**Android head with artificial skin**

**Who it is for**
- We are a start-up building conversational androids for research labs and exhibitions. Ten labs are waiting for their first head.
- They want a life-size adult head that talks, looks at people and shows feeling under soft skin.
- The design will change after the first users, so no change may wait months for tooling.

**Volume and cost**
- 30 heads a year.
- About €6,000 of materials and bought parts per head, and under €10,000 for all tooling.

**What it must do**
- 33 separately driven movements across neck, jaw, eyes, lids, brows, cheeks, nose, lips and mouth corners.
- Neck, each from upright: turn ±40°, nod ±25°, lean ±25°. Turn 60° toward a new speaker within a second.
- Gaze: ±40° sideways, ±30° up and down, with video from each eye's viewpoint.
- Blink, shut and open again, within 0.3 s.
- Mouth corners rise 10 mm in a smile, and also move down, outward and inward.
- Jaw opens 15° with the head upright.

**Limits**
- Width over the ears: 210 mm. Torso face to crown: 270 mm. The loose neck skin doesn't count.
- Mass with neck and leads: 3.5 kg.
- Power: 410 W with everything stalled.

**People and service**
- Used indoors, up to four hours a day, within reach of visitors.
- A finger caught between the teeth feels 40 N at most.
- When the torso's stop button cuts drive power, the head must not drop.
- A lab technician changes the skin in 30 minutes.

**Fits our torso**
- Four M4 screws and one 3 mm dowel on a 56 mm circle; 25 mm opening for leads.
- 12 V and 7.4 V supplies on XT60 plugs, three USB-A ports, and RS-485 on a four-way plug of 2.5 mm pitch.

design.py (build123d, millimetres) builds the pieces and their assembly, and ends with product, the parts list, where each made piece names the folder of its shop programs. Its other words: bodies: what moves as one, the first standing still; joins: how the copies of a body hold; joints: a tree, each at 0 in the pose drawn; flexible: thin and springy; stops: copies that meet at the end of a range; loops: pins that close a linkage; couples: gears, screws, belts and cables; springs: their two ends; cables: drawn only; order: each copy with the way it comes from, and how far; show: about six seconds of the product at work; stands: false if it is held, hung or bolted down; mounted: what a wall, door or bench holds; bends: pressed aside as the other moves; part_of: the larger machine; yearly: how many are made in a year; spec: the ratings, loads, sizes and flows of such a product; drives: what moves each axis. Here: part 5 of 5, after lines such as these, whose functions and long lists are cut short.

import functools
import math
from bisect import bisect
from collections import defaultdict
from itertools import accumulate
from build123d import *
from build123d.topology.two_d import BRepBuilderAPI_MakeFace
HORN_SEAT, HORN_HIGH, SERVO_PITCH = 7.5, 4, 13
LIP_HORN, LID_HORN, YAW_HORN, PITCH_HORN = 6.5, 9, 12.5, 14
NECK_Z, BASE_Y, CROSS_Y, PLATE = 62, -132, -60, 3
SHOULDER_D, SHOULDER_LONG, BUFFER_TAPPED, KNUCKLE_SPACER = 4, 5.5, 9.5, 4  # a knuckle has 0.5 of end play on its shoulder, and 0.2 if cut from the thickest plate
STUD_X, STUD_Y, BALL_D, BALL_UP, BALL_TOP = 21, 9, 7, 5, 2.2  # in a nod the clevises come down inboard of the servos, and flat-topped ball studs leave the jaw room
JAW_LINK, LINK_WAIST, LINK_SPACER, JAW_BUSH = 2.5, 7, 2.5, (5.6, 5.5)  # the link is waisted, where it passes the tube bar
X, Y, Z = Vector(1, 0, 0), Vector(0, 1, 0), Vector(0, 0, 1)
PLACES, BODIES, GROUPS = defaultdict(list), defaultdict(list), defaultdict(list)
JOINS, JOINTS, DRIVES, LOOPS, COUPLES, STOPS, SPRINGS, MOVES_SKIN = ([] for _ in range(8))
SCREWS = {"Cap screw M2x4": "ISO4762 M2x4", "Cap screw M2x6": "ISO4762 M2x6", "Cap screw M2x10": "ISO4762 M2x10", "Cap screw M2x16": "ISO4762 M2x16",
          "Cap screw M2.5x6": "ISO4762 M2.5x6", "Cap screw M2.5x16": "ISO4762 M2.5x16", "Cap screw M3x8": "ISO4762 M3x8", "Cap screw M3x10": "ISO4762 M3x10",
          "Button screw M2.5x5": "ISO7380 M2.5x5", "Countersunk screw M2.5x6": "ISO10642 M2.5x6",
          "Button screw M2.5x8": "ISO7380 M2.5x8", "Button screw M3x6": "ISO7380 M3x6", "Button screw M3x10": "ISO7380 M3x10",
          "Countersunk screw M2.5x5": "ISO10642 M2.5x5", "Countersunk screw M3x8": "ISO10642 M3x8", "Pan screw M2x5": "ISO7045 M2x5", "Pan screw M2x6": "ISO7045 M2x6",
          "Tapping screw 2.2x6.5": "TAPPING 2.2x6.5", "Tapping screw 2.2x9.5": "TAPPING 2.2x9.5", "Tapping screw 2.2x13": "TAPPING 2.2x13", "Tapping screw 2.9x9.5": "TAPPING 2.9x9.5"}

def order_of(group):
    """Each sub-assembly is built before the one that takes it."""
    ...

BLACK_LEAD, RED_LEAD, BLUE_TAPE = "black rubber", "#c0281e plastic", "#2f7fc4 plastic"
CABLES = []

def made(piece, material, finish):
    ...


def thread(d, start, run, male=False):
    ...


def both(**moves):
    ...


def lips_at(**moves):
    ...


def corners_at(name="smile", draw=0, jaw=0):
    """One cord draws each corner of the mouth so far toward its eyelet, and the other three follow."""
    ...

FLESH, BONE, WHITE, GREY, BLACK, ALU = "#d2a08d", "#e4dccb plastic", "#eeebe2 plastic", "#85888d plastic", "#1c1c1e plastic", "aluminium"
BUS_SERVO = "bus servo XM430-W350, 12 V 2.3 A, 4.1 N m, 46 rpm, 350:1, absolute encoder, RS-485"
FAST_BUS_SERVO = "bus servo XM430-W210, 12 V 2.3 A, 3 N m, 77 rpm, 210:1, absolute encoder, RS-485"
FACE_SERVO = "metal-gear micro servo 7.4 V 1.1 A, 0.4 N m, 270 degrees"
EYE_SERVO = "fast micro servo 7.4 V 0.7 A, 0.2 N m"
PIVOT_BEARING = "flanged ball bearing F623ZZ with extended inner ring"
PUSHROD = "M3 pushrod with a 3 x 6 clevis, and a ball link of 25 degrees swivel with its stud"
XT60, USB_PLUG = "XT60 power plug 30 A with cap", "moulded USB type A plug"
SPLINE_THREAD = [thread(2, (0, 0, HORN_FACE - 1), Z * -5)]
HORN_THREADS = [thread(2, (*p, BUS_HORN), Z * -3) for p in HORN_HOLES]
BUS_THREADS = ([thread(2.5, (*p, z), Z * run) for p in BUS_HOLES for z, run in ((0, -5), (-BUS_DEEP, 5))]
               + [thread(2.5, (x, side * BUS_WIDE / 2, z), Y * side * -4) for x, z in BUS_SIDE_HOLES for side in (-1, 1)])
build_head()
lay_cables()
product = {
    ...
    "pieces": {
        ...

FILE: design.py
        **made("Upper teeth", "resin", WHITE),
        **made("Lower teeth", "resin", WHITE),
        **made("Tongue", "silicone", "#b5524f rubber"),
        **made("Skin stud", "stainless steel 303", "stainless steel"),
        **made("Lip stud", "stainless steel 303", "stainless steel"),
        **made("Corner stud", "stainless steel 303", "stainless steel"),
        **made("Tear barrier", "silicone", FLESH + " rubber"),
        **made("Guide 5", "resin", GREY),
        **made("Shoe", "resin", WHITE),
        **made("Middle brow paddle", "resin", GREY),
        **made("Left inner brow paddle", "resin", GREY),
        **made("Right inner brow paddle", "resin", GREY),
        **made("Left outer brow paddle", "resin", GREY),
        **made("Right outer brow paddle", "resin", GREY),
        **made("Upper lip paddle left", "resin", GREY),
        **made("Upper lip paddle middle", "resin", GREY),
        **made("Upper lip paddle right", "resin", GREY),
        **made("Lower lip paddle left", "resin", GREY),
        **made("Lower lip paddle middle", "resin", GREY),
        **made("Lower lip paddle right", "resin", GREY),
        **made("Lip bracket", "resin", GREY),
        **made("Jaw bank", "resin", GREY),
        **made("Brow bank", "ABS", GREY),
        **made("Upper lip link left", "stainless steel 304", "stainless steel"),
        **made("Upper lip link middle", "stainless steel 304", "stainless steel"),
        **made("Upper lip link right", "stainless steel 304", "stainless steel"),
        **made("Lower lip link left", "stainless steel 304", "stainless steel"),
        **made("Lower lip link middle", "stainless steel 304", "stainless steel"),
        **made("Lower lip link right", "stainless steel 304", "stainless steel"),
        **made("Cord pulley", "resin", WHITE),
        **made("Pitch horn", "resin", WHITE),
        **made("Neck crank", "aluminium 5052-H32", ALU),
        **made("Jaw crank", "aluminium 5052-H32", ALU),
        **made("Cord drum", "resin", WHITE),
        **made("Nut strip", "stainless steel 304", "stainless steel"),
        **made("Lip nut strip", "stainless steel 304", "stainless steel"),
        **made("Horn spacer", "stainless steel 304", "stainless steel"),
        **made("Jaw link", "brass C260", "brass"),
        **made("Tube comb", "resin", GREY),
        **made("Tube bar", "resin", GREY),
        **made("Eyeball", "resin", WHITE),
        **made("Iris bezel", "resin", "#5d5a3c plastic"),
        **made("Upper lid left", "resin", FLESH + " plastic"),
        **made("Upper lid right", "resin", FLESH + " plastic"),
        **made("Lower lid left", "resin", FLESH + " plastic"),
        **made("Lower lid right", "resin", FLESH + " plastic"),
        **made("Eye cradle", "resin", GREY),
        **made("Tie bar", "stainless steel 304", "stainless steel"),
        **made("Lid bracket left", "resin", GREY),
        **made("Lid bracket right", "resin", GREY),
        **made("Eye bridge", "resin", GREY),
        **made("Eye plate", "aluminium 5052-H32", ALU),
        **made("Lid link", "stainless steel 304", "stainless steel"),
        **made("Pitch link", "stainless steel 304", "stainless steel"),
        **made("Main frame", "aluminium 5052-H32", ALU),
        **made("Board deck", "ABS", GREY),
        **made("Board holder", "ABS", GREY),
        **made("Pulse board", "FR4", "green plastic"),
        **made("Power board", "FR4", "green plastic"),
        **made("Neck base", "aluminium 6061-T6", ALU),
        **made("Lead collar", "ABS", GREY),
        **made("Lead bush", "rubber EPDM", BLACK_LEAD),
        **made("Race spacer", "stainless steel 304", "stainless steel"),
        **made("Neck shaft", "stainless steel 303", "stainless steel"),
        **made("Yaw pinion", "brass C360", "brass"),
        **made("Pinion guard", "ABS", GREY),
        **made("Bearing block", "aluminium 6061-T6", ALU),
        **made("Yoke cheek", "aluminium 5052-H32", ALU),
        **made("Servo plate", "aluminium 5052-H32", ALU),
        **made("Servo packer", "ABS", GREY),
        **made("Crank guard left", "ABS", GREY),
        **made("Crank guard right", "ABS", GREY),
        **made("Neck cross", "aluminium 6061-T6", ALU),
        **made("Upper yoke", "aluminium 5052-H32", ALU),
        **made("Rod knuckle", "brass C260", "brass"),
        **made("Neck spring", "spring steel", "steel"),
        "Bus servo": {"bought": BUS_SERVO, "finish": BLACK, "grams": 78, "threads": BUS_THREADS},
        "Bus servo horn": {"bought": BUS_SERVO, "finish": ALU, "grams": 4, "threads": HORN_THREADS},
        "Fast bus servo": {"bought": FAST_BUS_SERVO, "finish": BLACK, "grams": 78, "threads": BUS_THREADS},
        "Fast bus servo horn": {"bought": FAST_BUS_SERVO, "finish": ALU, "grams": 4, "threads": HORN_THREADS},
        "Face servo": {"bought": FACE_SERVO, "finish": "#3a2f4a plastic", "grams": 21.6},
        "Face servo spline": {"bought": FACE_SERVO, "finish": "brass", "grams": 0.4, "threads": SPLINE_THREAD},
        "Eye servo": {"bought": EYE_SERVO, "finish": "#2447a8 plastic", "grams": 11.6},
        "Eye servo spline": {"bought": EYE_SERVO, "finish": "brass", "grams": 0.4, "threads": SPLINE_THREAD},
        "Yaw bearing outer": {"bought": "BEARING 6805"},
        "Yaw bearing inner": {"bought": "BEARING 6805"},
        "Pivot bearing outer": {"bought": PIVOT_BEARING, "finish": "steel", "grams": 1.4, "material": "steel"},
        "Pivot bearing inner": {"bought": PIVOT_BEARING, "finish": "steel", "grams": 0.5, "material": "steel"},
        "Bore ring": {"bought": "lugless circlip SB 37 for a bore", "finish": "blackened steel", "material": "spring steel"},
        "Shaft ring": {"bought": "lugless circlip SW 25 for a shaft", "finish": "blackened steel", "material": "steel", "flexible": True},
        "Pushrod": {"bought": PUSHROD, "finish": "steel", "grams": 4, "material": "steel"},
        "Rod ball": {"bought": PUSHROD, "finish": "steel", "grams": 2, "material": "steel", "threads": [thread(3, (0, 0, -BALL_UP), Z * -PLATE, True)]},
        "Short spring post": {"bought": "spring anchor post M3 x 10", "finish": "steel", "material": "steel", "threads": [thread(3, (0, 0, 0), Z * -7, True)]},
        "Long spring post": {"bought": "spring anchor post M4 x 26", "finish": "steel", "material": "steel", "threads": [thread(4, (0, 0, 0), Z * -5, True)]},
        "Buffer": {"bought": "polyurethane buffer bush 4 x 8 x 5, Shore 90 A", "finish": BLACK_LEAD, "material": "rubber"},
        "Shoulder screw": {"bought": "shoulder screw M3, shoulder 4 x 5.5", "finish": "steel", "material": "steel", "threads": [thread(3, (0, 0, 0), Z * -(PLATE + KNUCKLE_SPACER), True)]},
        "Knuckle spacer": {"bought": "spacer 3.1 x 7 x 4", "finish": "steel", "material": "steel"},
        "Clevis pin": {"bought": "ISO2338 3x6"},
        "Roll pad": {"bought": "self-adhesive rubber pad 20 x 6 x 2", "finish": BLACK_LEAD, "material": "rubber"},
        "Lip horn": {"bought": "nylon arm for a 15-tooth spline, as supplied, cut off beyond its hole at 6.5", "finish": WHITE, "material": "PA6"},
        "Lid horn": {"bought": "nylon arm for a 15-tooth spline, as supplied, cut off beyond its hole at 9", "finish": WHITE, "material": "PA6"},
        "Yaw horn": {"bought": "aluminium arm for a 15-tooth spline, M2 at 12.5", "finish": ALU, "material": "aluminium 6061-T6", "threads": [thread(2, (YAW_HORN, 0, HORN_HIGH), Z * -3)]},
        "Hub horn": {"bought": "nylon double arm for a 15-tooth spline, as supplied, cut to stubs", "finish": WHITE, "material": "PA6"},
        "Tie screw": {"bought": "shoulder screw M2, shoulder 2.5 x 1.8", "finish": "steel", "material": "steel", "threads": [thread(2, (0, 0, 0), Z * -3, True)]},
        "Link screw": {"bought": "shoulder screw M3, shoulder 4 x 3", "finish": "steel", "material": "steel", "threads": [thread(3, (0, 0, 0), Z * -(PLATE + LINK_SPACER), True)]},
        "Link spacer": {"bought": "spacer 3.1 x 7 x 2.5", "finish": "steel", "material": "steel"},
        "Shell sleeve": {"bought": "spacer 3.2 x 6 x 4", "finish": "brass", "material": "brass"},
        "Eye pin": {"bought": "ISO2338 2x20"},
        "Inner lid pin": {"bought": "ISO2338 2x10"},
        "Outer lid pin": {"bought": "ISO2338 2x6"},
        "Lip pin": {"bought": "ISO2338 2x35"},
        "Guide pin 5": {"bought": "ISO2338 1.5x16"},
        "Cord eyelet": {"bought": "flanged ceramic thread eyelet 3 x 4, bore 1, polished", "finish": WHITE, "grams": 0.12},
        "O-ring": {"bought": "ORING 2x1"},
        "Insert M2x3": {"bought": "knurled bond-in thread bush M2 x 3", "finish": "brass", "material": "brass", "threads": [thread(2, (0, 0, 0), Z * -3)]},
        "Insert M3x5.5": {"bought": "knurled bond-in thread bush M3 x 5.5", "finish": "brass", "material": "brass", "threads": [thread(3, (0, 0, 0), Z * -JAW_BUSH[1])]},
        "Insert M3x4": {"bought": "knurled bond-in thread bush M3 x 4", "finish": "brass", "material": "brass", "threads": [thread(3, (0, 0, 0), Z * -4)]},
        "Clinch nut": {"bought": "CLINCH M3"},
        "Lock nut": {"bought": "ISO10511 M3"},
        "Shim": {"bought": "shim ring DIN 988 3 x 6", "finish": "steel", "material": "steel"},
        "Ferrule": {"bought": "crimp ferrule 2 x 1.5 for 1 mm wire", "finish": "brass", "material": "brass"},
        "Grommet": {"bought": "split rubber grommet for a 10 hole in 2 sheet", "finish": BLACK_LEAD, "material": "rubber"},
        "Snap bushing": {"bought": "nylon snap bushing for a 22 hole", "finish": BLACK, "material": "PA6", "flexible": True},
        "Link keeper": {"bought": "polyurethane push-on keeper for 1 mm wire", "finish": WHITE, "material": "TPE"},
        "Camera board": {"bought": "USB camera bridge module 5 V 0.3 W in a case", "finish": BLACK, "grams": 2.5},
        "Eye camera": {"bought": "camera head 6 mm, 3.3 V 0.2 W, its lead ending in a 4-way JST SUR plug", "finish": BLACK, "grams": 0.5},
        "Controller": {"bought": "USB microcontroller module 5 V 0.3 W with two I2C ports", "finish": "#1d4f9c plastic", "grams": 4},
        "Fan": {"bought": "fan 25 x 25 x 7, 12 V 0.6 W", "finish": BLACK, "grams": 4},
        "Power plug": {"bought": XT60, "finish": "#e9a23b plastic", "grams": 4},
        "Power plug cap": {"bought": XT60, "finish": "#2c2c30 plastic", "grams": 1},
        "USB plug grip": {"bought": USB_PLUG, "finish": BLACK, "grams": 5},
        "USB plug shell": {"bought": USB_PLUG, "finish": "nickel", "grams": 2},
        "Signal plug": {"bought": "JST XH plug, 4 ways", "finish": WHITE, "grams": 0.6},
        "Shrink sleeve": {"bought": "heat-shrink sleeve 4.8 x 15", "finish": BLUE_TAPE, "grams": 0.1},
        "Flag label": {"bought": "cable flag tag", "finish": "#cfcdc4 plastic", "grams": 0.1},
        **{piece: {"bought": size} for piece, size in SCREWS.items()}},
    # Screws and posts in metal threads go in with threadlocker. Pivot pins, guide pins and the yaw gears are greased.
    "bodies": dict(BODIES), "joins": JOINS, "joints": JOINTS, "drives": DRIVES, "loops": LOOPS, "couples": COUPLES, "stops": STOPS, "springs": SPRINGS,
    "bends": [["Skin-1", copy] for copy in MOVES_SKIN],
    # Rails, both from fused outlets of the torso's supply, whose stop button opens them; leads of 2 mm2, and a clamping diode behind each main fuse:
    #   7.4 V, 25 A with all stalled, left XT60. A 15 A fuse and leads of 1 mm2 for each pulse board: board 1 drives the 8 cord servos, 2 lip and 3 lid servos
    #     (13.1 A), board 2 the other 4 lip servos, 1 lid, 5 brow and 2 eye servos (12 A). Each servo has its own resettable fuse, which a lasting stall trips:
    #     a face servo stalls at 1.1 A on a fuse that holds 0.35 and trips at 0.75, an eye or lid servo at 0.7 A on one that holds 0.25 and trips at 0.5. Each has
    #     its three-core lead and 2 A PH plug, and its potentiometer and bridge. Above 9 V each board cuts itself off, so swapped plugs do no harm.
    #   12 V, 18.4 A with all stalled, 20 A fuse, right XT60: 3 neck servos, the jaw servo, 2 smile and 2 frown servos (2.3 A each at stall), each on its own
    #     four-core lead, 3 A EH plug and resettable fuse (neck 1.1 A, jaw 0.75 A, cords 0.25 A); and the fan, on a fuse of 0.25 A.
    #   5 V, 0.5 A from each USB lead: the controller (short lead; ground, SDA and SCL to both pulse boards) and the two camera boards (long leads), which feed the cameras.
    #     Each pulse board ties its own output enable low; its outputs start switched off, and give no pulse until the controller writes one.
    # The braided lead is the RS-485 bus to the drivers and encoders in the bus servos. No axis has a brake: without power the springs carry the head.
    "cables": CABLES,
    "order": order_of("head") + GROUPS["head"],
    "show": [
        {"move": {"eye yaw": 28, "neck yaw": 24, "middle brow": 12, **both(inner_brow=12, outer_brow=12, upper_lid=-14)}, "seconds": 1},
        {"move": both(upper_lid=30, lower_lid=-5), "seconds": 0.2},
        {"move": both(upper_lid=0, lower_lid=0), "seconds": 0.2},
        {"move": {"eye yaw": -28, "eye pitch": 10, "neck yaw": -20, "neck roll": 6, "neck pitch": -4, "middle brow": -8, **both(inner_brow=-10, outer_brow=-6, nose=4),
                  **corners_at("frown", 8)}, "seconds": 1.4},
        {"move": {"eye yaw": 0, "eye pitch": -12, "neck yaw": 0, "neck roll": -6, "middle brow": 0,
                  **both(inner_brow=0, outer_brow=0, nose=0, cheek=5), **corners_at("smile", 12)}, "seconds": 1.2},
        {"move": {"neck pitch": 8, "neck roll": 0, **both(cheek=0), **corners_at("stretch", 7)}, "seconds": 0.5},
        {"move": {"jaw": 5, "neck pitch": -10, "eye pitch": 8, **lips_at(upper=8, lower=3), **corners_at("pucker", 8, jaw=5)}, "seconds": 1},
        {"move": {"jaw": 0, "neck pitch": 0, "eye pitch": 0, **lips_at(upper=0, lower=0), **corners_at(), **both(upper_lid=30, lower_lid=-5)}, "seconds": 0.7},
        {"move": both(upper_lid=0, lower_lid=0), "seconds": 0.3}],
    "stands": False, "mounted": ["Neck base-1"], "part_of": "android",
    "spec": {"grams": 3000, "volts": 12, "watts": 410, "mates": [["Neck base-1", "PCD 56"]]},
}
